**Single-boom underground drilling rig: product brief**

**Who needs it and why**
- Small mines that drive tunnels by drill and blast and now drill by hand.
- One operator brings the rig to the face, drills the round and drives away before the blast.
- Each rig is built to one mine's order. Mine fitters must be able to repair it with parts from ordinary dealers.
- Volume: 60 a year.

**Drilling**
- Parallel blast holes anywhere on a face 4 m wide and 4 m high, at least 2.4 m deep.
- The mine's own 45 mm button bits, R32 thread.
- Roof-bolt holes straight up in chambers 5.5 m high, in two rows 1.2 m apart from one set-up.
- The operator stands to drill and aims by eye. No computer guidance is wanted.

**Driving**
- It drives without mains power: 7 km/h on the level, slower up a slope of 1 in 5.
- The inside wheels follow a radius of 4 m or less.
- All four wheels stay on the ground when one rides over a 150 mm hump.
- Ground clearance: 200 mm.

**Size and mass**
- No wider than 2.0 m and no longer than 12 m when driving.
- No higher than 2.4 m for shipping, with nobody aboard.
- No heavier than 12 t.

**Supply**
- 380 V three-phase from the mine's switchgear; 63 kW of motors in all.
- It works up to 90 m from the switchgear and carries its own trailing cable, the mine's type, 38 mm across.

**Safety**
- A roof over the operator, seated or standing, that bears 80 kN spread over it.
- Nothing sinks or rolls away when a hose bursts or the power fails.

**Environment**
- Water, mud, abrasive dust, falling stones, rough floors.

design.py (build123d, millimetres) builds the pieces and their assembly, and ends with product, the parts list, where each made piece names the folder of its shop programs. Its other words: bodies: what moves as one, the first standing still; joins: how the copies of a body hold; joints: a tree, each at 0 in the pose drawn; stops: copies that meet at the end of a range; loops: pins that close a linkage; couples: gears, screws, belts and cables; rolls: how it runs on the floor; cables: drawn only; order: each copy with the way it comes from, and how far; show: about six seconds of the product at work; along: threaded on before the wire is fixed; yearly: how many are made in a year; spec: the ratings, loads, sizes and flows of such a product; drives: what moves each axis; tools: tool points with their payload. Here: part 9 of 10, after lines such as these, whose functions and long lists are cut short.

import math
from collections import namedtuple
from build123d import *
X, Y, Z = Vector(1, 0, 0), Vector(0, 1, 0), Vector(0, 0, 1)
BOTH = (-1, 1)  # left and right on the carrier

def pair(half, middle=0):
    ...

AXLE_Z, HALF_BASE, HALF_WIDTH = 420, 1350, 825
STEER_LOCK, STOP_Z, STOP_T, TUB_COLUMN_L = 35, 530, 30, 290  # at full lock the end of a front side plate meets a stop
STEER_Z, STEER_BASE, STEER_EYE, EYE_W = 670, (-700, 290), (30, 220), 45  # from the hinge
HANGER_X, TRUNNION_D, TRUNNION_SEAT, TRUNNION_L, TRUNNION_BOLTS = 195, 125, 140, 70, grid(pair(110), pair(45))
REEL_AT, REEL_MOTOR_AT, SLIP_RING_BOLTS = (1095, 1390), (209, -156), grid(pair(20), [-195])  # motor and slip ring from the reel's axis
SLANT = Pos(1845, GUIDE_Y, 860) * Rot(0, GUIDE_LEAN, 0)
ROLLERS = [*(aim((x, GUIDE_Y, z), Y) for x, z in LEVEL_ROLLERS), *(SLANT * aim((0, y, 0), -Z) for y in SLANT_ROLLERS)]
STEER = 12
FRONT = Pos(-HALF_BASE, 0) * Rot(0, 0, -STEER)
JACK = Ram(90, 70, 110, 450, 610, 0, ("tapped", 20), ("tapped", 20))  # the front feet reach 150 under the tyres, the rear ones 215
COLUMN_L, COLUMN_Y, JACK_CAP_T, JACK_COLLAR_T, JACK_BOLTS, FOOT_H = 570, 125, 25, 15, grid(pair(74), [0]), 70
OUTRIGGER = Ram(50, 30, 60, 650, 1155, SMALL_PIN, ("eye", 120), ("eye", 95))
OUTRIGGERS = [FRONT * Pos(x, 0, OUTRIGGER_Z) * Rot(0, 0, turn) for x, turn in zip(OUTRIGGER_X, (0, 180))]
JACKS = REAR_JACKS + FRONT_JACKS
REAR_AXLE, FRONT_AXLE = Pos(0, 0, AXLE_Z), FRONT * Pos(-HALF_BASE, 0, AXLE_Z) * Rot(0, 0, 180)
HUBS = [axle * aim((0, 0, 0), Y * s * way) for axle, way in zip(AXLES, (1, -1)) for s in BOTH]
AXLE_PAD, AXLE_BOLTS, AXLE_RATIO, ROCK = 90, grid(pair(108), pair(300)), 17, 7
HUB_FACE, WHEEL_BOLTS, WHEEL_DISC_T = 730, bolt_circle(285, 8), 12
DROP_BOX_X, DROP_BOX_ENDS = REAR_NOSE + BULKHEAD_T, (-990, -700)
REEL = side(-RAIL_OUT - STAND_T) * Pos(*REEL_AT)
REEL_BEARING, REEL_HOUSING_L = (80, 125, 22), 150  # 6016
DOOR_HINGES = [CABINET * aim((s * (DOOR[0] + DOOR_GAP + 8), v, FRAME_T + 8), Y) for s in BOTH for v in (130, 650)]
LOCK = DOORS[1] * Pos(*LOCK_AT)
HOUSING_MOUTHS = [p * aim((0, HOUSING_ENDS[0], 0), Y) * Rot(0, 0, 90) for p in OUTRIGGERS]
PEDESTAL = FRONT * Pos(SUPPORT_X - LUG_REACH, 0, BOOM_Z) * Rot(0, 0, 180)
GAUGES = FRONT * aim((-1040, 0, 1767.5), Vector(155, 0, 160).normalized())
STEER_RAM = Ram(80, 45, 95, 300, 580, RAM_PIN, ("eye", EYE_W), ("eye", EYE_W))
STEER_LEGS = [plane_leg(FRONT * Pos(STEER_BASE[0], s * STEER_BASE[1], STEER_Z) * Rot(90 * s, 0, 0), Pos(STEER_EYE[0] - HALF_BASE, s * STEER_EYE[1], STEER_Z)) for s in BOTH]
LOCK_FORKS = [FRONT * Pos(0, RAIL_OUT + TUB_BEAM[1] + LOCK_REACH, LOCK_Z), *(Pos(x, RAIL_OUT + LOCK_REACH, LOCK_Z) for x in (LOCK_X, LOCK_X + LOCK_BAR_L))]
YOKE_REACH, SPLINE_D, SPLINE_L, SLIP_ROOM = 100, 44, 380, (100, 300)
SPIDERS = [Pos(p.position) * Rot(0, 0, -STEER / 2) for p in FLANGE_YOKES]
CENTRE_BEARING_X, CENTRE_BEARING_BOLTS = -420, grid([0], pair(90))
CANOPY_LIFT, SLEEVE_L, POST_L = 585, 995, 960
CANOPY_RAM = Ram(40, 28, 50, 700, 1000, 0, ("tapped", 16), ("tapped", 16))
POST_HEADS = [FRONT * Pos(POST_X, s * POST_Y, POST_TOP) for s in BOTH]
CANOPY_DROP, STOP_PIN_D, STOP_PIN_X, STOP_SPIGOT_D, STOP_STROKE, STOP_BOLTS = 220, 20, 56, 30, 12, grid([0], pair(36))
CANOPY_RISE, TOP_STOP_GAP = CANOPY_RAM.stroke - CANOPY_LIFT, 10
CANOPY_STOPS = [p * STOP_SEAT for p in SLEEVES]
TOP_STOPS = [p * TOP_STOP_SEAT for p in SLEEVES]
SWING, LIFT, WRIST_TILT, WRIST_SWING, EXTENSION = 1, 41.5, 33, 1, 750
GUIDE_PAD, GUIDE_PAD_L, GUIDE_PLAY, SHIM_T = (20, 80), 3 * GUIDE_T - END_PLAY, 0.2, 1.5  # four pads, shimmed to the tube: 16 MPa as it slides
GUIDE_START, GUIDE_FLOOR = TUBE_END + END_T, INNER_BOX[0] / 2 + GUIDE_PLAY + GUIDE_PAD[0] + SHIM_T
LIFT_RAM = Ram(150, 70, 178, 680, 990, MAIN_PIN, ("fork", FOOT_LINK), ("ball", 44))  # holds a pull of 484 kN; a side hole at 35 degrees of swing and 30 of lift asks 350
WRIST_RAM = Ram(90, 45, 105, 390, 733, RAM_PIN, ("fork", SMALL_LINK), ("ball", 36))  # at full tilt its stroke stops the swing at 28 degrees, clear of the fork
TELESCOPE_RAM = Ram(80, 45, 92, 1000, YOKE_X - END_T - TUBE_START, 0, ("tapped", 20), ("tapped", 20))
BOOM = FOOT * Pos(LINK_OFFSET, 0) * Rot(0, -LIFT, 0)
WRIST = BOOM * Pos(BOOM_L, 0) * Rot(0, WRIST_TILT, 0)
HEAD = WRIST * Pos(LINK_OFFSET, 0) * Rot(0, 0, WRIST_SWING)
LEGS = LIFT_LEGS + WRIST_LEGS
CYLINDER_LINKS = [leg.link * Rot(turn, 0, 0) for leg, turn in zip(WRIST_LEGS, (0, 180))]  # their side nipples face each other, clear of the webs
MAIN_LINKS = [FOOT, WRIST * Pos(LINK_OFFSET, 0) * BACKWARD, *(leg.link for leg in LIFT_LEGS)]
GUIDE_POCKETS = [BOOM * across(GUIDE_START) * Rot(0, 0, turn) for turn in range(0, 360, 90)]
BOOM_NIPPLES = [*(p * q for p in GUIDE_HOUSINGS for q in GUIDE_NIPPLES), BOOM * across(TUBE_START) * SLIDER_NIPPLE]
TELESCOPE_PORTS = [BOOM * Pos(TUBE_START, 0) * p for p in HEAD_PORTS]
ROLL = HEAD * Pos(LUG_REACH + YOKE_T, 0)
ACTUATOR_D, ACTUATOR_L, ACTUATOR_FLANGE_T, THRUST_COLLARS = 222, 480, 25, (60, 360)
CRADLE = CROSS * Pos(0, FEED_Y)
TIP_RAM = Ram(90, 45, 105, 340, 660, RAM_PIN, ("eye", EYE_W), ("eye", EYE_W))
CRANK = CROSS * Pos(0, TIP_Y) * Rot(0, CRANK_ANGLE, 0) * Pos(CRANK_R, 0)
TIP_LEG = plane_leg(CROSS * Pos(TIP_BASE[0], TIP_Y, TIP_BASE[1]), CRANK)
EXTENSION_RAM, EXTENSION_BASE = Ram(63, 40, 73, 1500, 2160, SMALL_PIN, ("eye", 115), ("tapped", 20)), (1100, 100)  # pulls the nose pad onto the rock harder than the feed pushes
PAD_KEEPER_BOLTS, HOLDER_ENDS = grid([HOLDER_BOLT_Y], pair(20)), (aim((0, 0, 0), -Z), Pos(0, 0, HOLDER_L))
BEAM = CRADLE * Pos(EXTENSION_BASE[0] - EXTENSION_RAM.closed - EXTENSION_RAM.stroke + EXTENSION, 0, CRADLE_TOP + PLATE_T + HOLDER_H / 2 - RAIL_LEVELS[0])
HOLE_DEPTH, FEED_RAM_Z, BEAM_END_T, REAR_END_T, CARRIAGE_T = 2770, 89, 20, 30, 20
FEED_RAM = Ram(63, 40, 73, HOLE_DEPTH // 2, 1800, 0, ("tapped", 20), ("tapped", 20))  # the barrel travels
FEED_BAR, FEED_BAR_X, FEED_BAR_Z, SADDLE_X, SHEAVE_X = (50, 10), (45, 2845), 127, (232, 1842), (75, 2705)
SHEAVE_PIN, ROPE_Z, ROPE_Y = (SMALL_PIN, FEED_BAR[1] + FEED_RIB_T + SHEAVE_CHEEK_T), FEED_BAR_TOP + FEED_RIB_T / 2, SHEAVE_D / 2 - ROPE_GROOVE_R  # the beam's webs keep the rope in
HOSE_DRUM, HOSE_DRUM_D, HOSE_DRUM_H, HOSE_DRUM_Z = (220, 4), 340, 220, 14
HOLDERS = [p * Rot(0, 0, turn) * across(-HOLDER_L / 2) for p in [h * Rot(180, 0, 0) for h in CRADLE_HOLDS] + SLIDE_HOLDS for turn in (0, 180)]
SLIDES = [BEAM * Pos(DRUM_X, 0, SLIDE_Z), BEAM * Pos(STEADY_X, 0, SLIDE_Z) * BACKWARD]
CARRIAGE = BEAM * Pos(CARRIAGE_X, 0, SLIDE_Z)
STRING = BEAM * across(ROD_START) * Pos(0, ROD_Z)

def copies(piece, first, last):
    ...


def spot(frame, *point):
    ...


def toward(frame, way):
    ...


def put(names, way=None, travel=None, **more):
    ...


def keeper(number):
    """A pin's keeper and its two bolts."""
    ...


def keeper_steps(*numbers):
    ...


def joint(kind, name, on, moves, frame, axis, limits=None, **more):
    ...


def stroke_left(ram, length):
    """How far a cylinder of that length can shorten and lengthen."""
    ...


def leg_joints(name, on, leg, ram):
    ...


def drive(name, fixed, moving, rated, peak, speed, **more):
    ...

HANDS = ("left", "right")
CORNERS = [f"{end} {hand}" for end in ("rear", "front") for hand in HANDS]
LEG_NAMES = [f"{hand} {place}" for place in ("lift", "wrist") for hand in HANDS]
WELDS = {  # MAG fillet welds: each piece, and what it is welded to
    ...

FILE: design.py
    "Beam cover-1": ["Outrigger beam-1"],
    "Jack cap-3": ["Jack column-3"],
    "Jack collar-3": ["Jack column-3"],
    "Jack gusset-5": ["Jack column-3", "Jack cap-3"],
    "Jack gusset-6": ["Jack column-3", "Jack cap-3"],
    "Jack column-4": ["Outrigger beam-2"],
    "Beam cover-2": ["Outrigger beam-2"],
    "Jack cap-4": ["Jack column-4"],
    "Jack collar-4": ["Jack column-4"],
    "Jack gusset-7": ["Jack column-4", "Jack cap-4"],
    "Jack gusset-8": ["Jack column-4", "Jack cap-4"],
    "Post sleeve-1": ["Post plate-1"],
    "Wear strip-9": ["Post sleeve-1"],
    "Wear strip-10": ["Post sleeve-1"],
    "Wear strip-11": ["Post sleeve-1"],
    "Wear strip-12": ["Post sleeve-1"],
    "Grab rail-1": ["Post sleeve-1"],
    "Post plate-3": ["Canopy post-1"],
    "Post cover-1": ["Canopy post-1"],
    "Post sleeve-2": ["Post plate-2"],
    "Wear strip-13": ["Post sleeve-2"],
    "Wear strip-14": ["Post sleeve-2"],
    "Wear strip-15": ["Post sleeve-2"],
    "Wear strip-16": ["Post sleeve-2"],
    "Grab rail-2": ["Post sleeve-2"],
    "Post plate-4": ["Canopy post-2"],
    "Post cover-2": ["Canopy post-2"],
    "Roof rib-1": ["Roof beam-1"],
    "Roof rib-2": ["Roof beam-1"],
    "Roof web-1": ["Roof beam-1", *copies("Roof rib", 1, 2)],
    "Roof web-2": ["Roof beam-1", *copies("Roof rib", 1, 2)],
    "Roof rafter-1": ["Roof beam-1", "Roof rib-1"],
    "Roof rafter-2": ["Roof beam-1", "Roof rib-1"],
    "Roof rib-3": [*copies("Roof rafter", 1, 2)],
    "Rear roof panel-1": [*copies("Roof rib", 1, 2), *copies("Roof web", 1, 2), *copies("Roof rafter", 1, 2)],
    **{name: ["Roof rib-2", "Rear roof panel-1"] for name in copies("Roof gusset", 1, 2)},
    "Front roof panel-1": [*copies("Roof rafter", 1, 2), "Roof rib-3", "Rear roof panel-1"],
    "Lift yoke-1": ["Boom tube-1"],
    "Yoke gusset-1": ["Boom tube-1", "Lift yoke-1", "Guide ring-1"],
    "Yoke gusset-2": ["Boom tube-1", "Lift yoke-1", "Guide ring-1"],
    "Lift lug-1": ["Lift yoke-1"],
    "Lift lug-2": ["Lift yoke-1"],
    "Lift lug-3": ["Lift yoke-1"],
    "Lift lug-4": ["Lift yoke-1"],
    "Hose fan-1": ["Boom tube-1"],
    "Hose hoop-1": ["Boom tube-1"],
    "Hose hoop-2": ["Boom tube-1"],
    "Boom stiffener-1": ["Boom tube-1"],
    "Boom stiffener-2": ["Boom tube-1"],
    "Fork plate-1": ["Boom tube-1"],
    "Boom lug-1": ["Fork plate-1"],
    "Boom lug-2": ["Fork plate-1"],
    "Guide ring-1": ["Boom tube-1", *copies("Boom stiffener", 1, 2)],
    "Guide housing-1": ["Guide ring-1"],
    "Guide housing-2": ["Guide housing-1"],
    "Boom collar-1": ["Guide housing-2"],
    "Inner end plate-1": ["Inner tube-1"],
    "Inner flange-1": ["Inner tube-1"],
    "Inner plug-1": ["Inner tube-1"],
    **{name: ["Nose tube-1", "Wrist yoke-1", "Nose band-1"] for name in copies("Wrist gusset", 1, 2)},
    "Nose band-1": ["Nose tube-1"],
    "Wrist yoke-1": ["Nose tube-1"],
    "Ball lug-1": ["Wrist yoke-1"],
    "Ball lug-2": ["Wrist yoke-1"],
    "Ball lug-3": ["Wrist yoke-1"],
    "Ball lug-4": ["Wrist yoke-1"],
    "Nose fork plate-1": ["Nose tube-1"],
    "Main lug-1": ["Nose fork plate-1"],
    "Main lug-2": ["Nose fork plate-1"],
    "Rear shield stay-1": ["Nose tube-1"],
    "Front shield stay-1": ["Nose tube-1"],
    "Pivot lug-1": ["Head plate-1"],
    "Pivot lug-2": ["Head plate-1"],
    "Pivot web-1": ["Head plate-1", *copies("Pivot lug", 1, 2)],
    "Pivot web-2": ["Head plate-1", *copies("Pivot lug", 1, 2)],
    "Link lug-1": ["Head plate-1"],
    "Link lug-2": ["Head plate-1"],
    "Link lug-3": ["Head plate-1"],
    "Link lug-4": ["Head plate-1"],
    "Link web-1": ["Head plate-1", *copies("Link lug", 1, 2)],
    "Link web-2": ["Head plate-1", *copies("Link lug", 3, 4)],
    "Head gusset-1": ["Head plate-1", "Pivot lug-2", *copies("Link lug", 1, 2)],
    "Head gusset-2": ["Head plate-1", "Pivot lug-2", *copies("Link lug", 3, 4)],
    "Head rib-1": ["Head plate-1"],
    "Head rib-2": ["Head plate-1"],
    "Roll arm cheek-1": ["Roll flange-1"],
    "Roll arm cheek-2": ["Roll flange-1"],
    "Cross shaft-1": [*copies("Roll arm cheek", 1, 2)],
    "Tip crank-1": ["Cross shaft-1"],
    "Tip crank-2": ["Cross shaft-1"],
    "Cradle side-1": ["Cradle hub-1"],
    "Cradle side-2": ["Cradle hub-1"],
    "Cradle web-1": [*copies("Cradle side", 1, 2)],
    "Cradle seat-1": [*copies("Cradle side", 1, 2)],
    "Cradle seat-2": [*copies("Cradle side", 1, 2)],
    "Tip bracket-1": ["Cradle side-1"],
    "Tip lug-1": ["Tip bracket-1"],
    "Tip lug-2": ["Tip bracket-1"],
    "Cradle guard-1": ["Cradle side-2"],
    "Hose bracket-1": ["Bracket bar-1"],
    "Rear feed rib-1": ["Feed bar-1"],
    "Front feed rib-1": ["Feed bar-1"],
    "Slide post-1": ["Feed bar-1", "Rear feed rib-1"],
    "Slide post-2": ["Feed bar-1"],
    "Rear sheave cheek-1": ["Rear feed rib-1"],
    "Front sheave cheek-1": ["Front feed rib-1", "Slide post-2"],
    "Rope anchor-1": ["Anchor plate-1"],
    "Rope anchor-2": ["Anchor plate-1"],
    "Drum pin-1": ["Slide plate-1"],
    "Middle rod guide-1": ["Slide plate-2"],
    "Rope anchor-3": ["Carriage plate-1"],
    "Rope anchor-4": ["Carriage plate-1"],
    "Hose drum flange-1": ["Hose drum core-1"],
    "Hose drum flange-2": ["Hose drum core-1"],
}

FITS = [
    ["Hinge bush-1", "Hinge tongue-1", "press"],
    ["Hinge bush-2", "Hinge tongue-2", "press"],
    *([f"Linch pin-{k}", f"Steering lock pin-{k}", "snap"] for k in (1, 2)),
    ["Trunnion bush-1", "Trunnion housing-1", "press"],
    ["Trunnion bush-2", "Trunnion housing-1", "press"],
    ["Trunnion bush-3", "Trunnion housing-2", "press"],
    ["Trunnion bush-4", "Trunnion housing-2", "press"],
    ["Main fuse-1", "Battery-1", "clamp"],
    ["Tailpipe-1", "Exhaust cleaner-1", "clamp"],
    ["Hub ring-1", "Reel shaft-1", "press"],
    ["Reel bearing outer ring-1", "Reel bearing housing-1", "press"],
    ["Reel bearing outer ring-2", "Reel bearing housing-1", "press"],
    ["Reel bearing inner ring-1", "Reel shaft-1", "press"],
    ["Reel bearing inner ring-2", "Reel shaft-1", "press"],
    ["Door seal-1", "Cabinet front-1", "glue"],
    ["Door seal-2", "Cabinet front-1", "glue"],
    ["Foot bush-1", "Foot link-1", "press"],
    ["Foot bush-2", "Foot link-1", "press"],
    ["Foot bush-3", "Foot link-1", "press"],
    ["Foot bush-4", "Foot link-1", "press"],
    ["Main bush-1", "Main link-1", "press"],
    ["Main bush-2", "Main link-1", "press"],
    ["Main bush-3", "Main link-1", "press"],
    ["Main bush-4", "Main link-1", "press"],
    ["Foot bush-5", "Foot link-2", "press"],
    ["Foot bush-6", "Foot link-2", "press"],
    ["Foot bush-7", "Foot link-2", "press"],
    ["Foot bush-8", "Foot link-2", "press"],
    ["Foot bush-9", "Foot link-3", "press"],
    ["Foot bush-10", "Foot link-3", "press"],
    ["Foot bush-11", "Foot link-3", "press"],
    ["Foot bush-12", "Foot link-3", "press"],
    ["Small bush-1", "Cylinder link-1", "press"],
    ["Small bush-2", "Cylinder link-1", "press"],
    ["Small bush-3", "Cylinder link-1", "press"],
    ["Small bush-4", "Cylinder link-1", "press"],
    ["Small bush-5", "Cylinder link-2", "press"],
    ["Small bush-6", "Cylinder link-2", "press"],
    ["Small bush-7", "Cylinder link-2", "press"],
    ["Small bush-8", "Cylinder link-2", "press"],
    ["Cradle bush-1", "Cradle hub-1", "press"],
    ["Cradle bush-2", "Cradle hub-1", "press"],
    ["Arm dowel-1", "Roll flange-1", "press"],
    *([name, "Feed beam-1", "glue"] for name in copies("Rail strip", 1, 4)),
    ["Sheave bush-1", "Rope sheave-1", "press"],
    ["Sheave bush-2", "Rope sheave-2", "press"],
    ["Drum bush-1", "Hose drum flange-1", "press"],
    ["Drum bush-2", "Hose drum flange-2", "press"],
]

JOINTS = [
    joint("hinge", "steering", "rear frame", "front frame", FRONT * Pos(0, 0, STEER_Z), Z, pair(STEER_LOCK, STEER)),
    joint("hinge", "axle rock", "rear frame", "rear axle", REAR_AXLE, X, pair(ROCK), holds_by="load"),  # it follows uneven ground
    *(joint("hinge", f"{end} lock pin", "rear frame", f"{end} lock pin", fork, Z, slack=True) for end, fork in zip(("front", "rear"), LOCK_FORKS[1:])),
    *(joint("hinge", f"{corner} wheel", on, f"{corner} wheel", hub * Pos(0, 0, HUB_FACE - 80), -Z * s)
      for corner, on, hub, s in zip(CORNERS, ["rear axle"] * 2 + ["front frame"] * 2, HUBS, BOTH * 2)),
    joint("hinge", "rear shaft", "rear frame", "rear shaft", REAR_AXLE * Pos(DROP_BOX_X + 90, 0), X),
    joint("hinge", "spider", "rear shaft", "spider", SPIDERS[0], Z),
    joint("hinge", "slip shaft", "spider", "slip shaft", SPIDERS[0], Y),
    joint("slide", "cardan slip", "slip shaft", "slip sleeve", SPIDERS[0] * Pos(-SLIP_ROOM[1], 0), -X, [-27, 23]),
    joint("hinge", "front spider", "slip sleeve", "front spider", SPIDERS[1], Y),
    joint("hinge", "front yoke", "front spider", "front shaft", SPIDERS[1], Z),
    *(j for hand, leg in zip(HANDS, STEER_LEGS) for j in leg_joints(f"{hand} steering", "front frame", leg, STEER_RAM)),
    *(joint("slide", f"{hand} outrigger", "front frame", f"{hand} outrigger", p, -Y, [-OUTRIGGER.stroke, 0]) for hand, p in zip(HANDS, OUTRIGGERS)),
    *(joint("slide", f"{corner} jack", on, f"{corner} foot", p, -Z, stroke_left(JACK, p.position.Z - FOOT_H + 10))
      for corner, on, p in zip(CORNERS, ("rear frame", "rear frame", "left outrigger", "right outrigger"), JACKS)),
    *(joint("slide", f"{hand} canopy stop", "front frame", f"{hand} canopy stop", p, Z, [0, STOP_STROKE], holds_by=[f"Canopy stop body-{k}", f"Canopy stop pin-{k}"])
      for k, (hand, p) in enumerate(zip(HANDS, CANOPY_STOPS), 1)),
    joint("slide", "canopy", "front frame", "canopy", POST_HEADS[0], Z, stroke_left(CANOPY_RAM, CANOPY_RAM.closed + CANOPY_LIFT),
          after={f"{hand} canopy stop": STOP_STROKE for hand in HANDS}),
    *(joint("slide", f"{hand} top stop", "front frame", f"{hand} top stop", p, Z, [-STOP_STROKE, 0], after={"canopy": CANOPY_RISE},
            holds_by=[f"Canopy stop body-{k}", f"Canopy stop pin-{k}"]) for k, (hand, p) in enumerate(zip(HANDS, TOP_STOPS), 3)),
    joint("hinge", "boom swing", "front frame", "foot link", PEDESTAL, Z, pair(35, -SWING)),
    joint("hinge", "boom lift", "foot link", "boom", BOOM, -Y, [-30 - LIFT, 50 - LIFT]),
    joint("slide", "telescope", "boom", "inner boom", BOOM * Pos(GUIDE_START + GUIDE_PAD_L / 2, 0), X, [0, TELESCOPE_RAM.stroke]),
    joint("hinge", "wrist tilt", "inner boom", "wrist link", WRIST, Y, [-30 - WRIST_TILT, 50 - WRIST_TILT]),
    joint("hinge", "wrist swing", "wrist link", "head", HEAD, Z, pair(35, -WRIST_SWING)),
    *(j for name, on, leg, ram in zip(LEG_NAMES, ["front frame"] * 2 + ["head"] * 2, LEGS, [LIFT_RAM] * 2 + [WRIST_RAM] * 2)
      for j in (joint("hinge", f"{name} swivel", on, f"{name} link", leg.link, Z), *leg_joints(name, f"{name} link", leg, ram))),
    joint("hinge", "roll-over", "head", "roll arm", ROLL * Pos(ACTUATOR_L / 2, 0), X, pair(180)),
    joint("hinge", "feed tip-up", "roll arm", "cradle", CRADLE, -Y, [0, 90]),
    *leg_joints("tip", "cradle", TIP_LEG, TIP_RAM),
    joint("slide", "feed extension", "cradle", "feed", BEAM, X, [-EXTENSION, EXTENSION_RAM.stroke - EXTENSION]),
    joint("slide", "drill feed", "feed", "carriage", CARRIAGE, X, [0, HOLE_DEPTH]),
    joint("slide", "hose slide", "feed", "hose slide", SLIDES[0], X, [0, FEED_RAM.stroke]),
    joint("hinge", "drill rotation", "carriage", "drill string", STRING * Pos(0, 0, -200), Z),
    joint("hinge", "hose drum", "hose slide", "hose drum", SLIDES[0] * Pos(0, 0, HOSE_DRUM_H / 2), Z),
    *(joint("hinge", f"{end} sheave", "hose slide", f"{end} sheave", BEAM * Pos(x, 0, ROPE_Z), Z) for end, x in zip(("rear", "front"), SHEAVE_X)),
    joint("hinge", "reel", "rear frame", "reel", REEL * Pos(0, 0, REEL_HOUSING_L / 2), Z),
    joint("hinge", "reel motor", "rear frame", "reel motor", REEL * Pos(*REEL_MOTOR_AT), Z),
    *(joint("hinge", f"{name} roller", "rear frame", f"{name} roller", p, Z) for name, p in zip(("top", "bottom", "outer", "inner"), ROLLERS)),
    joint("hinge", "right door", "rear frame", "right door", DOOR_HINGES[2], Z, [0, 165], after={"door lock": 90}, holds_by="hand", lifts_off=True),
    joint("hinge", "left door", "rear frame", "left door", DOOR_HINGES[0], -Z, [0, 165], after={"door lock": 90, "right door": 90}, holds_by="hand", lifts_off=True),
    joint("hinge", "door lock", "right door", "door lock", LOCK, Z, holds_by=["Lock barrel-1", "Lock handle-1"]),  # a quarter turn between the lock's own stops
]

STOPS = [{"joint": "steering", "at": STEER - s * STEER_LOCK, "between": [f"Front side plate-{k}", f"Steering stop-{k}"]} for k, s in enumerate(BOTH, 1)]
LOOPS = [
    *({"between": [f"{hand} steering rod", "rear frame"], "at": leg.ball.position, "axis": Z} for hand, leg in zip(HANDS, STEER_LEGS)),
    *({"between": [f"{name} rod", on], "at": leg.ball.position, "axis": toward(BOOM, Y), "type": "ball"} for name, on, leg in zip(LEG_NAMES, ["boom"] * 2 + ["inner boom"] * 2,
        LEGS)),
    *({"between": ["front shaft", "front frame"], "at": spot(FRONT, x, 0, AXLE_Z), "axis": toward(FRONT, X)} for x in (CENTRE_BEARING_X, HANGER_X - HALF_BASE)),  # its two bearings
    {"between": ["tip rod", "roll arm"], "at": CRANK.position, "axis": toward(CRANK, Y)},
]

COUPLES = [
    {"follows": "rear shaft", "drive": "rear left wheel", "ratio": AXLE_RATIO, "between": ["Axle pinion-1", "Axle hub-1"], "unit": True},
    {"follows": "rear right wheel", "drive": "rear shaft", "ratio": 1 / AXLE_RATIO, "between": ["Axle hub-2", "Axle pinion-1"], "unit": True},
    *({"follows": f"front {hand} wheel", "drive": "rear shaft", "ratio": 1 / AXLE_RATIO, "between": [f"Axle hub-{k}", "Axle pinion-2"], "unit": True} for k,
        hand in enumerate(HANDS, 3)),  # through the cardans, one to one
    {"follows": "reel motor", "drive": "reel", "between": ["Motor sprocket-1", "Reel sprocket-1"], "belt": "Reel chain-1"},
    {"follows": "hose slide", "drive": "drill feed", "ratio": 0.5, "cable": True},
]

# Rated at 180 bar, peak at 210, in the way that works and on the shortest lever arm. Holding valves brake the cylinders.
# Each pair of tripod cylinders lifts with like strokes and swings with opposite ones; here one of the two is named for each axis
DRIVES = [
    drive("rear left wheel", "Drop box-1", "Drop box shaft-1", 13600, 16800, 300),  # at 280 and 350 bar, for all four wheels together
    drive("steering", "Steering barrel-1", "Steering rod-1", 25000, 29000, 14),  # both cylinders, one pushing and one pulling
    *(drive(f"{hand} outrigger", f"Outrigger barrel-{k}", f"Outrigger rod-{k}", 22000, 26000, 100) for k, hand in enumerate(HANDS, 1)),
    *(drive(f"{corner} jack", f"Jack barrel-{k}", f"Jack rod-{k}", 110000, 130000, 50) for k, corner in enumerate(CORNERS, 1)),
    drive("canopy", "Canopy barrel-1", "Canopy rod-1", 22000, 26000, 50),  # one of two cylinders in parallel
    drive("boom swing", "Lift barrel-2", "Lift rod-2", 55000, 64000, 5, **{"with": "boom lift"}),
    drive("boom lift", "Lift barrel-1", "Lift rod-1", 146000, 170000, 5, **{"with": "boom swing"}),
    drive("telescope", "Telescope rod-1", "Telescope barrel-1", 61000, 72000, 100),  # as it pulls in; the greased guides take 30 kN at full reach
    drive("wrist tilt", "Wrist barrel-1", "Wrist rod-1", 23000, 26000, 8, **{"with": "wrist swing"}),
    drive("wrist swing", "Wrist barrel-2", "Wrist rod-2", 15000, 18000, 8, **{"with": "wrist tilt"}),
    drive("roll-over", "Roll actuator shaft-1", "Roll actuator housing-1", 9200, 10700, 20),
    drive("feed tip-up", "Tip barrel-1", "Tip rod-1", 11000, 12800, 10),
    drive("feed extension", "Extension barrel-1", "Extension rod-1", 33000, 39000, 100),
    drive("drill feed", "Feed rod-1", "Feed barrel-1", 23000, 28000, 250),  # the barrel moves the hose slide, and the ropes double its stroke
    drive("drill rotation", "Rock drill-1", "Shank adapter-1", 325, 380, 1500, brake=False),
    drive("reel", "Reel motor-1", "Reel motor shaft-1", 450, 520, 330, brake=False),
]

ORDER = [
    {"group": "fuel tank", "steps": [
        put(["Fuel tank floor-1"]),
        put(["Fuel tank wall-1"], Z, 50),
        put(["Fuel tank wall-2"], Z, 360),
        put(["Fuel tank top-1"], Z, 50),
    ]},
    {"group": "rear frame weldment", "steps": [
        put(["Rear bulkhead-1"]),
        put([*copies("Rear side plate", 1, 2)], Z, 50),
        put([*copies("Axle hanger", 1, 2)], Z, 50),
        put(["Rear belly plate-1"], Z, 50),
        put([*copies("Engine bearer", 1, 2)], Z, 50),
        put(["Tail plate-1"], Z, 50),
        put([*copies("Hinge tongue", 1, 2)], Z, 50),
        put([*copies("Steering ear", 1, 2)], -Y, 50),
        put([*copies("Steering ear", 3, 4)], Y, 50),
        put([*copies("Steering stop", 1, 2)], -X, 50),
        put(["Deck-1"], Z, 50),
        put(["Radiator shelf-1"], Z, 210),
        put([*copies("Rear mudguard", 1, 2)], Z, 50),
        put([*copies("Steering lock lug", 3, 6)], Y, 50),
        put([*copies("Rear mudguard lip", 1, 2)], Z, 50),
        put([*copies("Stand rail", 1, 4)], Z, 50),
        put(["Side tray-1"], -Y, 50),
        put(["Side tray-2"], Y, 50),
        put(["Tray gusset-1"], -Y, 50),
        put([*copies("Tray gusset", 2, 3)], Z, 50),
        put(["Tray gusset-4"], Y, 50),
        put(["Earth stud-1"], -X, 50),
        put(["Isolator bracket-1"], -Y, 50),
        put([*copies("Shelf leg", 1, 4)], Z, 50),
        put(["Compressor shelf-1"], Z, 60),
        put(["Hood post-1"], -Y, 60),
        put(["Hood post-2"], Y, 60),
        put(["Hood cheek-1"], -Y, 50),
        put(["Hood cheek-2"], Y, 50),
        put(["Hood back-1"], Z, 50),
        put(["Grille-1"], Z, 50),
        put([*copies("Tail lamp guard", 1, 2)], Z, 50),
        put(["Reel stand-1"], -Y, 80),
        put(["Guide arm-1"], -Y, 50),
        put(["Guide arm-2"], -Y, 50),
        put(["Guide shelf-1"], -Y, 50),
        put(["Stand border-1"], -Y, 50),
        put(["Guide gusset-1"], -Y, 50),
        put(["Guide gusset-2"], X, 50),
        put([*copies("Guide cheek", 1, 2)], Z, 50),
        put([*copies("Guide bridge", 1, 2)], toward(SLANT, Z), 50),
        put(["Side guard-1"], -Y, 50),
        put(["Jack stub-1"], Z, 50),
        put(["Jack stub-2"], -Y, 50),
        put(["Jack stub-3"], Z, 50),
        put(["Jack stub-4"], Y, 50),
        put([*copies("Jack column", 1, 2)], Z, 50),
        put([*copies("Jack cap", 1, 2)], Z, 50),
        put(["Jack collar-1"], -Y, 50),
        put(["Jack collar-2"], Y, 50),
        put([*copies("Jack gusset", 1, 2)], -Y, 50),
        put([*copies("Jack gusset", 3, 4)], Y, 50),
        put(["@fuel tank"], Z, 50),
    ]},
    {"group": "front trunnion", "steps": [
        put(["Trunnion housing-1"]),
        put([*copies("Trunnion bush", 1, 2)], X, 80),
        put(["Grease nipple-1"], Y, 30),
    ]},
    {"group": "rear trunnion", "steps": [
        put(["Trunnion housing-2"]),
        put([*copies("Trunnion bush", 3, 4)], -X, 80),
        put(["Grease nipple-2"], Y, 30),
    ]},
    {"group": "reel housing", "steps": [
        put(["Reel bearing housing-1"]),
        put(["Reel bearing outer ring-1", "Reel bearing inner ring-1"], Y, 50),
        put(["Reel bearing outer ring-2", "Reel bearing inner ring-2"], -Y, 50),
    ]},
    {"group": "reel shaft", "steps": [
        put(["Reel shaft-1"]),
        put(["Reel flange-1"], -Y, 60),
    ]},
    {"group": "exhaust", "steps": [
        put(["Exhaust cleaner-1"]),
        put(["Tailpipe-1"], X, 70),
    ]},
    {"group": "oil tank", "steps": [
        put(["Oil tank floor-1"]),
        put(["Oil tank baffle-1"], Z, 50),
        put(["Oil tank wall-1"], -Y, 380),
        put(["Oil tank wall-2"], Y, 400),
        put(["Oil tank top-1"], Z, 50),
    ]},
    {"group": "fitted oil tank", "steps": [
        put(["@oil tank"]),
        put(["Suction valve-1"], -Z, 170),
        put([*copies("Thread lock bolt M8x16", 79, 80)], -Z, 40),
        put(["Drain plug-1"], -Z, 30),
        put(["Tank cover-1"], Z, 30),
        put([*copies("Thread lock bolt M8x16", 81, 86)], Z, 40),
    ]},
    {"group": "reel weldment", "steps": [
        put(["Reel drum-1"]),
        put(["Reel disc-1"], -Y, 100),
        put([*copies("Reel gusset", 1, 8)], -Y, 90),
        put([*copies("Reel spoke", 1, 16)], -Y, 380),
        put(["Reel ring-1"], Y, 50),
        put(["Reel ring-2"], -Y, 50),
    ]},
    {"group": "hood top", "steps": [
        put(["Hood top-1"]),
        put(["Air scoop-1"], Z, 50),
    ]},
    {"group": "cabinet shell", "steps": [
        put(["Cabinet floor-1"]),
        put(["Cabinet body-1"], Z, 50),
        put([*copies("Gear plate bar", 1, 2)], -Y, 330),
        put(["Gear plate-1"], -Y, 310),
        put(["Cabinet front-1"], Z, 50),
        put(["Earth stud-2"], Z, 840),
        put(["Cabinet rim-1"], Z, 50),
        put([*copies("Door hinge pin half", 1, 4)], Z, 50),
    ]},

    {"group": "left door leaf", "steps": [
        put(["Left door-1"]),
        put(["Door lap-1"], Z, 50),
        put([*copies("Door hinge socket half", 1, 2)], Z, 50),
        put(["Earth stud-3"], Y, 50),
    ]},
    {"group": "left door", "steps": [
        put(["@left door leaf"]),
        put(["Nut M8-2"], Y, 20),
        put([*copies("Panel meter", 1, 2)], -Y, 70),
        put([*copies("Thread lock bolt M5x10", 1, 4)], Y, 30),
        put(["Pilot lamp-1"], -Y, 60),
        put(["Selector switch-1"], -Y, 60),
        put(["Stop button-2"], -Y, 60),
        put([*copies("Panel nut", 3, 5)], Y, 50),
    ]},
    {"group": "right door leaf", "steps": [
        put(["Right door-1"]),
        put([*copies("Door hinge socket half", 3, 4)], Z, 50),
        put(["Earth stud-4"], Y, 50),
    ]},
    {"group": "right door", "steps": [
        put(["@right door leaf"]),
        put(["Nut M8-3"], Y, 20),
        put(["Lock barrel-1", "Lock handle-1"], -Y, 50),
        put(["Panel nut-6"], Y, 50),
    ]},
    *({"group": f"outrigger housing {k}", "steps": [
        put([f"Outrigger housing-{k}"]),
        put(copies("Wear strip", 4 * k - 3, 4 * k), toward(p, -Z), 1010),
    ]} for k, p in enumerate(HOUSING_MOUTHS, 1)),
    {"group": "front frame weldment", "steps": [
        put(["Front bulkhead-1"]),
        put(["Front side plate-1"], toward(FRONT, -Y), 50),
        put(["Front side plate-2"], toward(FRONT, Y), 50),
        put([*copies("Hinge lug", 1, 4)], toward(FRONT, X), 50),
        put([*copies("Steering lug", 1, 4)], toward(FRONT, -X), 50),
        put(["Front belly plate-1"], toward(FRONT, -X), 50),
        put([*copies("Axle seat", 1, 2)], toward(FRONT, -X), 50),
        put(["Boom support plate-1"], toward(FRONT, -X), 50),
        put(["Nose plate-1"], toward(FRONT, -Y), 50),
        put([*copies("Nose web", 1, 2)], toward(FRONT, X), 50),
        put(["@outrigger housing 1"], toward(FRONT, Y), 950),
        put(["@outrigger housing 2"], toward(FRONT, -Y), 950),
        put(["Nose deck-1"], -Z, 50),
        put(["Nose deck-2"], Z, 190),
        put(["Front cross member-1"], Z, 350),
        put(["Nose bulkhead-1"], Z, 490),
        put(["Boom shelf-1"], toward(FRONT, -Y), 50),
        put(["Housing collar-1"], toward(FRONT, -Y), 50),
        put(["Housing collar-2"], toward(FRONT, Y), 50),
        put(["Floor-1"], toward(FRONT, -Y), 50),
        put(["Support rib-1"], toward(FRONT, -Y), 50),
        put(["Support rib-2"], toward(FRONT, Y), 50),
        put([*copies("Support stiffener", 1, 2)], toward(FRONT, X), 50),
        put([*copies("Anchor lug", 1, 2)], toward(FRONT, -Y), 50),
        put([*copies("Anchor lug", 3, 4)], toward(FRONT, Y), 50),
        put([*copies("Swing lug", 1, 2)], toward(FRONT, -Y), 50),
        put([*copies("Foot web", 1, 2)], toward(FRONT, -Y), 50),
        put(["Foot web-3"], toward(FRONT, Y), 50),
        put(["Foot web-4"], toward(FRONT, -X), 50),
        put([*copies("Foot web", 5, 6)], toward(FRONT, -Y), 50),
        put(["Tub column-1"], toward(FRONT, -Y), 50),
        put(["Tub column-2"], toward(FRONT, Y), 50),
        put([*copies("Steering lock lug", 1, 2)], toward(FRONT, Y), 50),
        put(["Tub beam-1"], Z, 50),
        put(["Tub floor-1"], Z, 50),
        put(["Tub wall-1"], Z, 50),
        put(["Driving panel-1"], toward(FRONT, -X), 50),
        put(["Tub rail-1"], Z, 430),
        put(["Top tread-1"], toward(FRONT, -Y), 50),
        put(["Top tread-2"], toward(FRONT, Y), 50),
        put([*copies("Step cheek", 1, 4)], -Z, 500),
        put(["Low tread-1"], toward(FRONT, -Y), 50),
        put(["Low tread-2"], toward(FRONT, Y), 50),
        put([*copies("Mudguard stay", 1, 2)], toward(FRONT, -Y), 50),
        put([*copies("Mudguard stay", 3, 4)], toward(FRONT, Y), 50),
        put(["Front mudguard lip-1"], toward(FRONT, -Y), 50),
        put(["Front mudguard lip-2"], toward(FRONT, Y), 50),
        put(["Front mudguard-1"], toward(FRONT, -Y), 50),
        put(["Front mudguard-2"], toward(FRONT, Y), 50),
        put(["Front mudguard lip-3"], toward(FRONT, -Y), 50),
        put(["Front mudguard lip-4"], toward(FRONT, Y), 50),
        put([*copies("Headlamp hood", 1, 2)], Z, 50),
        put(["Headlamp cheek-1"], toward(FRONT, -Y), 50),
        put([*copies("Headlamp cheek", 2, 3)], toward(FRONT, X), 50),
        put(["Headlamp cheek-4"], toward(FRONT, Y), 50),
        put([*copies("Console leg", 1, 2)], toward(FRONT, -X), 50),
        put(["Left console side-1"], toward(FRONT, -Y), 50),
        put(["Console side-1"], toward(FRONT, Y), 50),
        put(["Console desk-1"], Z, 480),
        put(["Console top-1"], Z, 50),
        put(["Hose wall-1"], Z, 50),
        put(["Cock plate-1"], toward(FRONT, -Y), 30),
    ]},
    {"group": "front module", "steps": [
        put(["@front frame weldment"]),
        put(["Axle housing-2", *copies("Axle hub", 3, 4), "Axle pinion-2"], -Z, 240),
        put([*copies("Thread lock bolt M20x50", 17, 20)], -Z, 80),
        put(["Shank lubricator-1"], path=[toward(FRONT, Y) * 5, -Z * 300, toward(FRONT, -Y) * 200]),
        put([*copies("Thread lock bolt M8x16", 95, 97)], toward(FRONT, -Y), 40),
        put(["Valve bank-1"], path=[toward(FRONT, X) * 120, toward(FRONT, -Y) * 620]),
        put(["Valve bank-2"], path=[toward(FRONT, X) * 120, toward(FRONT, Y) * 620]),
        put([*copies("Thread lock bolt M12x35", 3, 6)], toward(FRONT, -Y), 60),
        put([*copies("Thread lock bolt M12x35", 7, 10)], toward(FRONT, Y), 60),
        put(["Drilling valve block-1"], path=[toward(FRONT, X) * 365, Z * 990]),
        put(["Thread lock bolt M12x25-5"], path=[Z * 50, toward(FRONT, X) * 150, toward(FRONT, Y) * 350]),
        put(["Thread lock bolt M12x25-6"], Z, 130),
        put(["Gauge panel-1"], path=[toward(GAUGES, -Y) * 35, toward(GAUGES, Z) * 80]),
        put(["Thread lock bolt M8x16-53"], toward(GAUGES, -Z), 40),
        put(["Thread lock bolt M8x16-54"], toward(GAUGES, -Z), 70),
        put([*copies("Lever valve", 1, 2)], Z, 320),
        put([*copies("Thread lock bolt M8x16", 49, 52)], -Z, 200),
        put(["Stop button-3"], Z, 350),
        put(["Panel nut-7"], path=[-Z * 90, toward(FRONT, X) * 150]),
        put(["Drilling lever valve-1"], Z, 320),
        put([*copies("Thread lock bolt M8x16", 93, 94)], path=[-Z * 70, toward(FRONT, X) * 150]),
        put(["Air cock-1"], toward(FRONT, -Y), 60),
        put(["Panel nut-10"], path=[toward(FRONT, Y) * 100, toward(FRONT, X) * 150]),
        put(["Apron cover-1"], toward(FRONT, X), 50),
        put([*copies("Thread lock bolt M8x16", 98, 101)], toward(FRONT, X), 40),
        put([*copies("Nut M8", 15, 18)], toward(FRONT, -X), 20),
        put(["Stop button-4", "Start switch-1", "Reel lever valve-1"], path=[Z * 50, toward(FRONT, -X) * 200]),
        *(put([name], path=[-Z * 90, toward(FRONT, Y) * 140, Z * 200]) for name in ("Panel nut-8", "Panel nut-11")),
        put([*copies("Thread lock bolt M8x16", 102, 103)], path=[-Z * 40, toward(FRONT, -Y) * 100]),
        put(["Seat-1"], Z, 730),
        put(["Steering column-1"], Z, 730),
        put(["Water valve-1"], toward(FRONT, -Y), 50),
        put([*copies("Thread lock bolt M10x25", 13, 14)], Z, 50),
        put(["Thread lock bolt M10x25-15"], path=[Z * 50, toward(FRONT, X) * 100, Z * 860]),
        put(["Thread lock bolt M10x25-16"], path=[Z * 50, toward(FRONT, X) * 100, Z * 860]),
        put([*copies("Thread lock bolt M10x25", 17, 18)], Z, 50),
        put(["Thread lock bolt M10x25-19"], path=[Z * 50, toward(FRONT, X) * 100, Z * 690]),
        put(["Thread lock bolt M10x25-20"], path=[Z * 50, toward(FRONT, X) * 60, Z * 690]),
        put([*copies("Thread lock bolt M10x25", 21, 22)], Z, 50),
        put(["Brake valve-1"], path=[Z * 20, toward(FRONT, X) * 30, toward(FRONT, -Y) * 100, Z * 860]),
        put([*copies("Thread lock bolt M10x25", 55, 56)], Z, 50),
        put(["Steering barrel-1", "Steering rod-1"], toward(STEER_LEGS[0].barrel, X), 740),
        put(["Steering barrel-2", "Steering rod-2"], toward(STEER_LEGS[1].barrel, X), 740),
        put([*copies("Eye pin", 1, 2)], Z, 120),
        put([*copies("Circlip 40", 1, 2)], -Z, 20),
    ]},
    {"group": "left outrigger weldment", "steps": [
        put(["Outrigger beam-1"]),
        put(["Beam cover-1"], toward(FRONT, X), 30),
        put(["Jack column-3"], toward(FRONT, -Y), 50),
        put(["Jack cap-3"], Z, 50),
        put(["Jack collar-3"], toward(FRONT, -Y), 50),
        put([*copies("Jack gusset", 5, 6)], toward(FRONT, -Y), 50),
    ]},
    {"group": "left outrigger", "steps": [
        put(["@left outrigger weldment"]),
        put(["Outrigger barrel-1", "Outrigger rod-1"], toward(FRONT, Y), 1160),
        put(["Beam pin-1"], toward(FRONT, X), 150),
        put(["Circlip 30-5"], toward(FRONT, -X), 20),
    ]},
    {"group": "right outrigger weldment", "steps": [
        put(["Outrigger beam-2"]),
        put(["Beam cover-2"], toward(FRONT, -X), 30),
        put(["Jack column-4"], toward(FRONT, Y), 50),
        put(["Jack cap-4"], Z, 50),
        put(["Jack collar-4"], toward(FRONT, -Y), 50),
        put([*copies("Jack gusset", 7, 8)], toward(FRONT, Y), 50),
    ]},
    {"group": "right outrigger", "steps": [
        put(["@right outrigger weldment"]),
        put(["Outrigger barrel-2", "Outrigger rod-2"], toward(FRONT, -Y), 1160),
        put(["Beam pin-2"], toward(FRONT, -X), 150),
        put(["Circlip 30-6"], toward(FRONT, X), 20),
    ]},
    {"group": "left sleeve", "steps": [
        put(["Post sleeve-1"]),
        put([*copies("Wear strip", 9, 12)], Z, 1010),
        put(["Post plate-1"], -Z, 50),  # after the strips are welded at both open ends
        put(["Grab rail-1"], toward(FRONT, -Y), 50),
    ]},
    {"group": "left post", "steps": [
        put(["Canopy post-1"]),
        put(["Post cover-1"], toward(FRONT, Y), 30),
        put(["Post plate-3"], Z, 50),
    ]},
    {"group": "left column", "steps": [
        put(["@left sleeve"]),
        put(["Canopy barrel-1", "Canopy rod-1"], Z, 1010),
        put(["Thread lock bolt M16x40-7"], -Z, 60),
        put(["@left post"], Z, 970),
        put(["Thread lock bolt M16x40-9"], Z, 60),
        put(["Canopy stop body-1", "Canopy stop pin-1"], toward(FRONT, Y), 50),
        put([*copies("Thread lock bolt M8x16", 89, 90)], toward(FRONT, Y), 40),
        put(["Canopy stop body-3", "Canopy stop pin-3"], toward(FRONT, -Y), 50),
        put([*copies("Thread lock bolt M8x16", 104, 105)], toward(FRONT, -Y), 40),
    ]},
    {"group": "right sleeve", "steps": [
        put(["Post sleeve-2"]),
        put([*copies("Wear strip", 13, 16)], Z, 1010),
        put(["Post plate-2"], -Z, 50),
        put(["Grab rail-2"], toward(FRONT, -Y), 50),
    ]},
    {"group": "right post", "steps": [
        put(["Canopy post-2"]),
        put(["Post cover-2"], toward(FRONT, -Y), 30),
        put(["Post plate-4"], Z, 50),
    ]},
    {"group": "right column", "steps": [
        put(["@right sleeve"]),
        put(["Canopy barrel-2", "Canopy rod-2"], Z, 1010),
        put(["Thread lock bolt M16x40-8"], -Z, 60),
        put(["@right post"], Z, 970),
        put(["Thread lock bolt M16x40-10"], Z, 60),
        put(["Canopy stop body-2", "Canopy stop pin-2"], toward(FRONT, -Y), 50),
        put([*copies("Thread lock bolt M8x16", 91, 92)], toward(FRONT, -Y), 40),
        put(["Canopy stop body-4", "Canopy stop pin-4"], toward(FRONT, Y), 50),
        put([*copies("Thread lock bolt M8x16", 106, 107)], toward(FRONT, Y), 40),
    ]},
    {"group": "roof", "steps": [
        put(["Roof beam-1"]),
        put(["Roof rib-1"], Z, 50),
        put(["Roof rib-2"], toward(FRONT, -Y), 50),
        put(["Roof web-1"], toward(FRONT, -Y), 50),
        put(["Roof web-2"], toward(FRONT, Y), 50),
        put([*copies("Roof rafter", 1, 2)], toward(FRONT, -X), 60),
        put(["Roof rib-3"], toward(FRONT, -Y), 50),
        put([*copies("Roof gusset", 1, 2)], toward(FRONT, X), 50),
        put(["Rear roof panel-1"], Z, 110),
        put(["Front roof panel-1"], Z, 110),
    ]},
    {"group": "foot link", "steps": [
        put(["Foot link-1"]),
        put(["Foot bush-1"], -Z, 70),
        put(["Foot bush-2"], Z, 70),
        put(["Foot bush-3"], toward(BOOM, -Y), 70),
        put(["Foot bush-4"], toward(BOOM, Y), 70),
        put(["Grease nipple-6"], toward(MAIN_LINKS[0], Y), 30),
        put(["Grease nipple-7"], toward(MAIN_LINKS[0], Z), 30),
    ]},
    {"group": "left lift link", "steps": [
        put(["Foot link-2"]),
        put(["Foot bush-5"], -Z, 70),
        put(["Foot bush-6"], Z, 70),
        put(["Foot bush-7"], toward(LEGS[0].barrel, -Y), 70),
        put(["Foot bush-8"], toward(LEGS[0].barrel, Y), 70),
        put(["Grease nipple-10"], toward(MAIN_LINKS[2], Y), 30),
        put(["Grease nipple-11"], toward(MAIN_LINKS[2], Z), 30),
    ]},
    {"group": "right lift link", "steps": [
        put(["Foot link-3"]),
        put(["Foot bush-9"], -Z, 70),
        put(["Foot bush-10"], Z, 70),
        put(["Foot bush-11"], toward(LEGS[1].barrel, -Y), 70),
        put(["Foot bush-12"], toward(LEGS[1].barrel, Y), 70),
        put(["Grease nipple-12"], toward(MAIN_LINKS[3], Y), 30),
        put(["Grease nipple-13"], toward(MAIN_LINKS[3], Z), 30),
    ]},
    {"group": "outer boom", "steps": [
        put(["Boom tube-1"]),
        put(["Lift yoke-1"], toward(BOOM, X), 520),
        put([*copies("Yoke gusset", 1, 2)], toward(BOOM, -Z), 330),
        put([*copies("Lift lug", 1, 4)], toward(BOOM, Z), 50),
        put(["Hose fan-1"], toward(BOOM, Z), 80),
        put(["Hose hoop-1"], toward(BOOM, -Z), 50),
        put(["Hose hoop-2"], toward(BOOM, X), 140),
        put([*copies("Boom stiffener", 1, 2)], toward(BOOM, Z), 200),
        put(["Fork plate-1"], toward(BOOM, Z), 50),
        put([*copies("Boom lug", 1, 2)], toward(BOOM, Z), 50),
        *(put([name], toward(BOOM, X), 50) for name in ("Guide ring-1", *copies("Guide housing", 1, 2), "Boom collar-1")),  # lined up on a mandrel
    ]},
    {"group": "inner boom", "steps": [
        put(["Inner tube-1"]),
        put(["Inner end plate-1"], toward(BOOM, Z), 50),
        put(["Inner flange-1"], toward(BOOM, X), 50),
        put(["Inner plug-1"], toward(BOOM, X), 50),
    ]},
    {"group": "telescope", "steps": [
        put(["@inner boom"]),
        put(["Telescope slider-1"], toward(BOOM, -X), 50),
        put([*copies("Thread lock bolt M12x30", 9, 12)], toward(BOOM, -X), 100),
        put(["Telescope barrel-1", "Telescope rod-1"], toward(BOOM, -X), 1600),
        put(["Thread lock bolt M20x50-29"], toward(BOOM, X), 80),
        *(put([f"{piece}-{k}"], toward(p, X), 50) for piece in ("Telescope guide", "Guide shim") for k, p in enumerate(GUIDE_POCKETS, 1)),  # stuck on with grease
    ]},
    *({"group": f"retainer {k}", "steps": [
        put([f"Guide retainer-{k}"]),
        put([f"Guide wiper-{k}"], toward(BOOM, X), 30),
        put(copies("Thread lock bolt M8x25", 6 + 3 * k, 8 + 3 * k), toward(BOOM, X), 40),
    ]} for k in (1, 2)),
    {"group": "boom nose", "steps": [
        put(["Nose tube-1"]),
        put(["Nose band-1"], toward(BOOM, -X), 300),
        put(["Wrist yoke-1"], toward(BOOM, Z), 50),
        put([*copies("Wrist gusset", 1, 2)], toward(BOOM, Z), 150),
        put([*copies("Ball lug", 1, 4)], toward(BOOM, Z), 50),
        put(["Nose fork plate-1"], toward(BOOM, Z), 50),
        put([*copies("Main lug", 1, 2)], toward(BOOM, Z), 50),
        put(["Rear shield stay-1"], toward(BOOM, Z), 50),
        put(["Front shield stay-1"], toward(BOOM, Z), 50),
    ]},
    {"group": "wrist link", "steps": [
        put(["Main link-1"]),
        put(["Main bush-1"], toward(HEAD, -Z), 60),
        put(["Main bush-2"], toward(HEAD, Z), 60),
        put(["Main bush-3"], toward(BOOM, Y), 60),
        put(["Main bush-4"], toward(BOOM, -Y), 60),
        put(["Grease nipple-8"], toward(MAIN_LINKS[1], Y), 30),
        put(["Grease nipple-9"], toward(MAIN_LINKS[1], -Z), 30),
    ]},
    {"group": "boom head", "steps": [
        put(["Head plate-1"]),
        put([*copies("Pivot lug", 1, 2)], toward(HEAD, -X), 50),
        put(["Pivot web-1"], toward(HEAD, Y), 160),
        put(["Pivot web-2"], toward(HEAD, -Y), 160),
        put([*copies("Link lug", 1, 4)], toward(HEAD, -X), 50),
        put(["Link web-1"], toward(HEAD, Y), 50),
        put(["Link web-2"], toward(HEAD, -Y), 50),
        put([*copies("Head gusset", 1, 2)], toward(HEAD, Z), 200),
        put([*copies("Head rib", 1, 2)], toward(HEAD, X), 50),
    ]},
    {"group": "left wrist link", "steps": [
        put(["Cylinder link-1"]),
        put(["Small bush-1"], toward(HEAD, -Z), 50),
        put(["Small bush-2"], toward(HEAD, Z), 50),
        put(["Small bush-3"], toward(BOOM, Y), 50),
        put(["Small bush-4"], toward(BOOM, -Y), 50),
        put(["Grease nipple-14"], toward(CYLINDER_LINKS[0], Y), 30),
        put(["Grease nipple-15"], toward(CYLINDER_LINKS[0], -Z), 30),
    ]},
    {"group": "right wrist link", "steps": [
        put(["Cylinder link-2"]),
        put(["Small bush-5"], toward(HEAD, -Z), 50),
        put(["Small bush-6"], toward(HEAD, Z), 50),
        put(["Small bush-7"], toward(BOOM, Y), 50),
        put(["Small bush-8"], toward(BOOM, -Y), 50),
        put(["Grease nipple-16"], toward(CYLINDER_LINKS[1], Y), 30),
        put(["Grease nipple-17"], toward(CYLINDER_LINKS[1], -Z), 30),
    ]},
    {"group": "roll arm", "steps": [
        put(["Roll flange-1"]),
        put([*copies("Roll arm cheek", 1, 2)], toward(HEAD, X), 50),
        put(["Cross shaft-1"], toward(HEAD, Y), 230),
        put([*copies("Tip crank", 1, 2)], toward(CRANK, X), 60),
        put(["Arm dowel-1"], toward(HEAD, -X), 50),
    ]},
    {"group": "cradle weldment", "steps": [
        put(["Cradle hub-1"]),
        put(["Cradle side-1"], toward(HEAD, -Y), 50),
        put(["Cradle side-2"], toward(HEAD, Y), 50),
        put(["Cradle web-1"], toward(HEAD, Z), 180),
        put([*copies("Cradle seat", 1, 2)], toward(HEAD, Z), 50),
        put(["Tip bracket-1"], toward(HEAD, -Y), 50),
        put([*copies("Tip lug", 1, 2)], toward(HEAD, -X), 50),
        put(["Cradle guard-1"], toward(HEAD, Y), 50),
    ]},
    {"group": "cradle", "steps": [
        put(["@cradle weldment"]),
        put(["Cradle bush-1"], toward(HEAD, -Y), 80),
        put(["Cradle bush-2"], toward(HEAD, Y), 80),
        put(["Grease nipple-3"], toward(HEAD, -Z), 30),
        put([*copies("Holding valve", 1, 2)], toward(HEAD, Y), 120),
        put([*copies("Accumulator", 1, 2)], toward(HEAD, Y), 90),
        put([*copies("Thread lock bolt M8x16", 73, 78)], toward(HEAD, Y), 40),
        put(["Extension barrel-1", "Extension rod-1"], toward(HEAD, X), 50),
        put(["Anchor pin-3"], toward(HEAD, -Y), 170),
        put(["Circlip 30-9"], toward(HEAD, Y), 20),
    ]},
    {"group": "boom", "steps": [
        put(["@outer boom"]),
        put(["@telescope"], toward(BOOM, X), 1570),
        *(put([name], toward(p, Z), 60) for name, p in zip(copies("Hose adapter", 1, 2) + copies("Valve cartridge", 1, 2), TELESCOPE_PORTS)),
        put(["Thread lock bolt M20x50-30"], toward(BOOM, -X), 80),
        put(["@retainer 1"], toward(BOOM, Z), 150),
        put(["@retainer 2"], toward(BOOM, -Z), 150),
        *(put(copies("Thread lock bolt M16x50", k, k + 1), path=[toward(BOOM, -X) * 60, toward(BOOM, Y * s) * 250]) for k, s in zip((1, 3), BOTH)),
        *(put([f"Grease nipple-{k}"], toward(p, Z), 30) for k, p in enumerate(BOOM_NIPPLES, 18)),
        put(["@boom nose"], toward(BOOM, X), 50),
        put([*copies("Thread lock bolt M20x70", 1, 4)], toward(BOOM, X), 80),
        put([*copies("Thread lock bolt M20x70", 5, 7), "Thread lock bolt M20x70-9"], toward(BOOM, X), 80),
        put(["Thread lock bolt M20x70-8", "Thread lock bolt M20x70-10"], path=[toward(BOOM, X) * 80, toward(BOOM, Z) * 150]),
        put(["@wrist link"], toward(LEGS[2].link, -X), 50),
        put(["Boom pin-1"], toward(BOOM, Y), 210),
        put(["Circlip 60-1"], toward(BOOM, -Y), 20),
        put(["@boom head"], toward(HEAD, X), 50),
        put(["Boom pin-2"], toward(HEAD, Z), 210),
        put(["Circlip 60-2"], toward(HEAD, -Z), 20),
        *keeper_steps(1),
        put(keeper(2)[:1], path=[toward(HEAD, X) * 18, toward(HEAD, Z) * 200]),
        put(keeper(2)[1:], toward(HEAD, Z), 40),
        put(["@left wrist link"], toward(LEGS[2].link, X), 50),
        put(["@right wrist link"], toward(LEGS[2].link, X), 50),
        put([*copies("Link pin", 1, 2)], toward(HEAD, Z), 190),
        put([*copies("Circlip 60", 3, 4)], toward(HEAD, -Z), 20),
        put(["Wrist barrel-1", "Wrist rod-1", "Wrist ball-1"], toward(BOOM, Z), 110),
        put(["Wrist barrel-2", "Wrist rod-2", "Wrist ball-2"], toward(LEGS[3].barrel, Z), 110),
        put(["Link pin-3"], toward(BOOM, Y), 190),
        put(["Link pin-4"], toward(BOOM, -Y), 190),
        put(["Circlip 60-5"], toward(BOOM, -Y), 20),
        put(["Circlip 60-6"], toward(BOOM, Y), 20),
        put(["Ball pin-1"], toward(BOOM, Y), 140),
        put(["Ball pin-2"], toward(BOOM, -Y), 140),
        put(["Circlip 40-6"], toward(BOOM, -Y), 20),
        put(["Circlip 40-7"], toward(BOOM, Y), 20),
        put(["Roll actuator shaft-1", "Roll actuator housing-1"], toward(HEAD, X), 50),
        put([*copies("Thread lock bolt M20x50", 31, 34)], toward(HEAD, X), 80),
        put([*copies("Thread lock bolt M20x50", 35, 38)], toward(HEAD, X), 80),
        put(["Drive pin-1"], toward(HEAD, X), 50),  # greased, with its flats along the radius
        put(["@roll arm"], toward(HEAD, X), 50),
        put([*copies("Thread lock bolt M20x50", 39, 44)], toward(HEAD, X), 80),
        put(["@cradle"], toward(HEAD, Y), 190),
        put(["Shaft cap-1"], toward(HEAD, Y), 110),
        put([*copies("Thread lock bolt M12x35", 19, 21)], toward(HEAD, Y), 60),
        put(["Tip barrel-1", "Tip rod-1"], toward(TIP_LEG.barrel, Z), 200),
        put([*copies("Eye pin", 5, 6)], toward(HEAD, -Y), 120),
        put([*copies("Circlip 40", 8, 9)], toward(HEAD, Y), 20),
    ]},
    {"group": "hose bracket", "steps": [
        put(["Bracket bar-1"]),
        put(["Hose bracket-1"], toward(HEAD, Y), 50),
    ]},
    {"group": "feed bar", "steps": [
        put(["Feed bar-1"]),
        put(["Rear feed rib-1"], toward(HEAD, Z), 50),
        put(["Front feed rib-1"], toward(HEAD, Z), 50),
        put([*copies("Slide post", 1, 2)], toward(HEAD, Z), 50),
        put(["Rear sheave cheek-1"], toward(HEAD, Z), 50),
        put(["Front sheave cheek-1"], toward(HEAD, Z), 50),
    ]},
    {"group": "rear sheave", "steps": [
        put(["Rope sheave-1"]),
        put(["Sheave bush-1"], toward(HEAD, -Z), 30),
    ]},
    {"group": "front sheave", "steps": [
        put(["Rope sheave-2"]),
        put(["Sheave bush-2"], toward(HEAD, -Z), 30),
    ]},
    {"group": "feed drive", "steps": [
        put(["@feed bar"]),
        put(["@rear sheave"], toward(HEAD, -X), 50),
        put(["@front sheave"], toward(HEAD, -Y), 100),
        put([*copies("Sheave pin", 1, 2)], toward(HEAD, Z), 70),
        put([*copies("Circlip 30", 10, 11)], toward(HEAD, -Z), 20),
        put(["Feed barrel-1", "Feed rod-1"], toward(HEAD, -Y), 110),
        put([*copies("Thread lock bolt M16x55", 1, 4)], toward(HEAD, Z), 80),
    ]},
    {"group": "beam anchor weldment", "steps": [
        put(["Anchor plate-1"]),
        put([*copies("Rope anchor", 1, 2)], toward(HEAD, Z), 50),
    ]},
    {"group": "rope end 1", "steps": [
        put(["Rope terminal-1"]),
        put(["Nut M16-1"], toward(HEAD, X), 90),
    ]},
    {"group": "rope end 2", "steps": [
        put(["Rope terminal-2"]),
        put(["Nut M16-2"], toward(HEAD, -X), 90),
    ]},
    {"group": "beam anchor", "steps": [
        put(["@beam anchor weldment"]),
        put(["@rope end 1"], toward(HEAD, -X), 80),
        put(["@rope end 2"], toward(HEAD, X), 70),
        put(["Nut M16-5"], path=[toward(HEAD, X) * 50, toward(HEAD, Z) * 10]),
        put(["Nut M16-6"], path=[toward(HEAD, -X) * 50, toward(HEAD, Z) * 10]),
    ]},
    *({"group": f"holder {k}", "steps": [
        put([f"Pad holder-{k}"]),
        put([f"Slide pad-{k}"], toward(p, Z), 270),
        *(put(names, toward(p * end, Z), 30) for n, end in enumerate(HOLDER_ENDS, 2 * k - 1) for names in ([f"Pad keeper-{n}"], copies("Thread lock bolt M6x16", 2 * n - 1, 2 * n))),
    ]} for k, p in enumerate(HOLDERS, 1)),
    {"group": "drum slide", "steps": [
        put(["Slide plate-1"]),
        put(["Drum pin-1"], toward(HEAD, Z), 50),
    ]},
    {"group": "steady", "steps": [
        put(["Slide plate-2"]),
        put(["Middle rod guide-1"], toward(HEAD, Z), 50),
    ]},
    {"group": "carriage weldment", "steps": [
        put(["Carriage plate-1"]),
        put([*copies("Rope anchor", 3, 4)], toward(HEAD, Y), 130),
    ]},
    {"group": "rope end 3", "steps": [
        put(["Rope terminal-3"]),
        put(["Nut M16-3"], toward(HEAD, X), 90),
    ]},
    {"group": "rope end 4", "steps": [
        put(["Rope terminal-4"]),
        put(["Nut M16-4"], toward(HEAD, -X), 90),
    ]},
    {"group": "carriage", "steps": [
        put(["@carriage weldment"]),
        put(["@rope end 3"], toward(HEAD, -X), 80),
        put(["@rope end 4"], toward(HEAD, X), 80),
        put(["Nut M16-7"], path=[toward(HEAD, X) * 50, toward(HEAD, -Y) * 220]),
        put(["Nut M16-8"], path=[toward(HEAD, -X) * 50, toward(HEAD, -Y) * 220]),
    ]},
    {"group": "hose drum weldment", "steps": [
        put(["Hose drum core-1"]),
        put(["Hose drum flange-1"], toward(HEAD, -Y), 290),
        put(["Hose drum flange-2"], toward(HEAD, Z), 50),
    ]},
    {"group": "hose drum", "steps": [
        put(["@hose drum weldment"]),
        put(["Drum bush-1"], toward(HEAD, -Z), 40),
        put(["Drum bush-2"], toward(HEAD, Z), 40),
    ]},
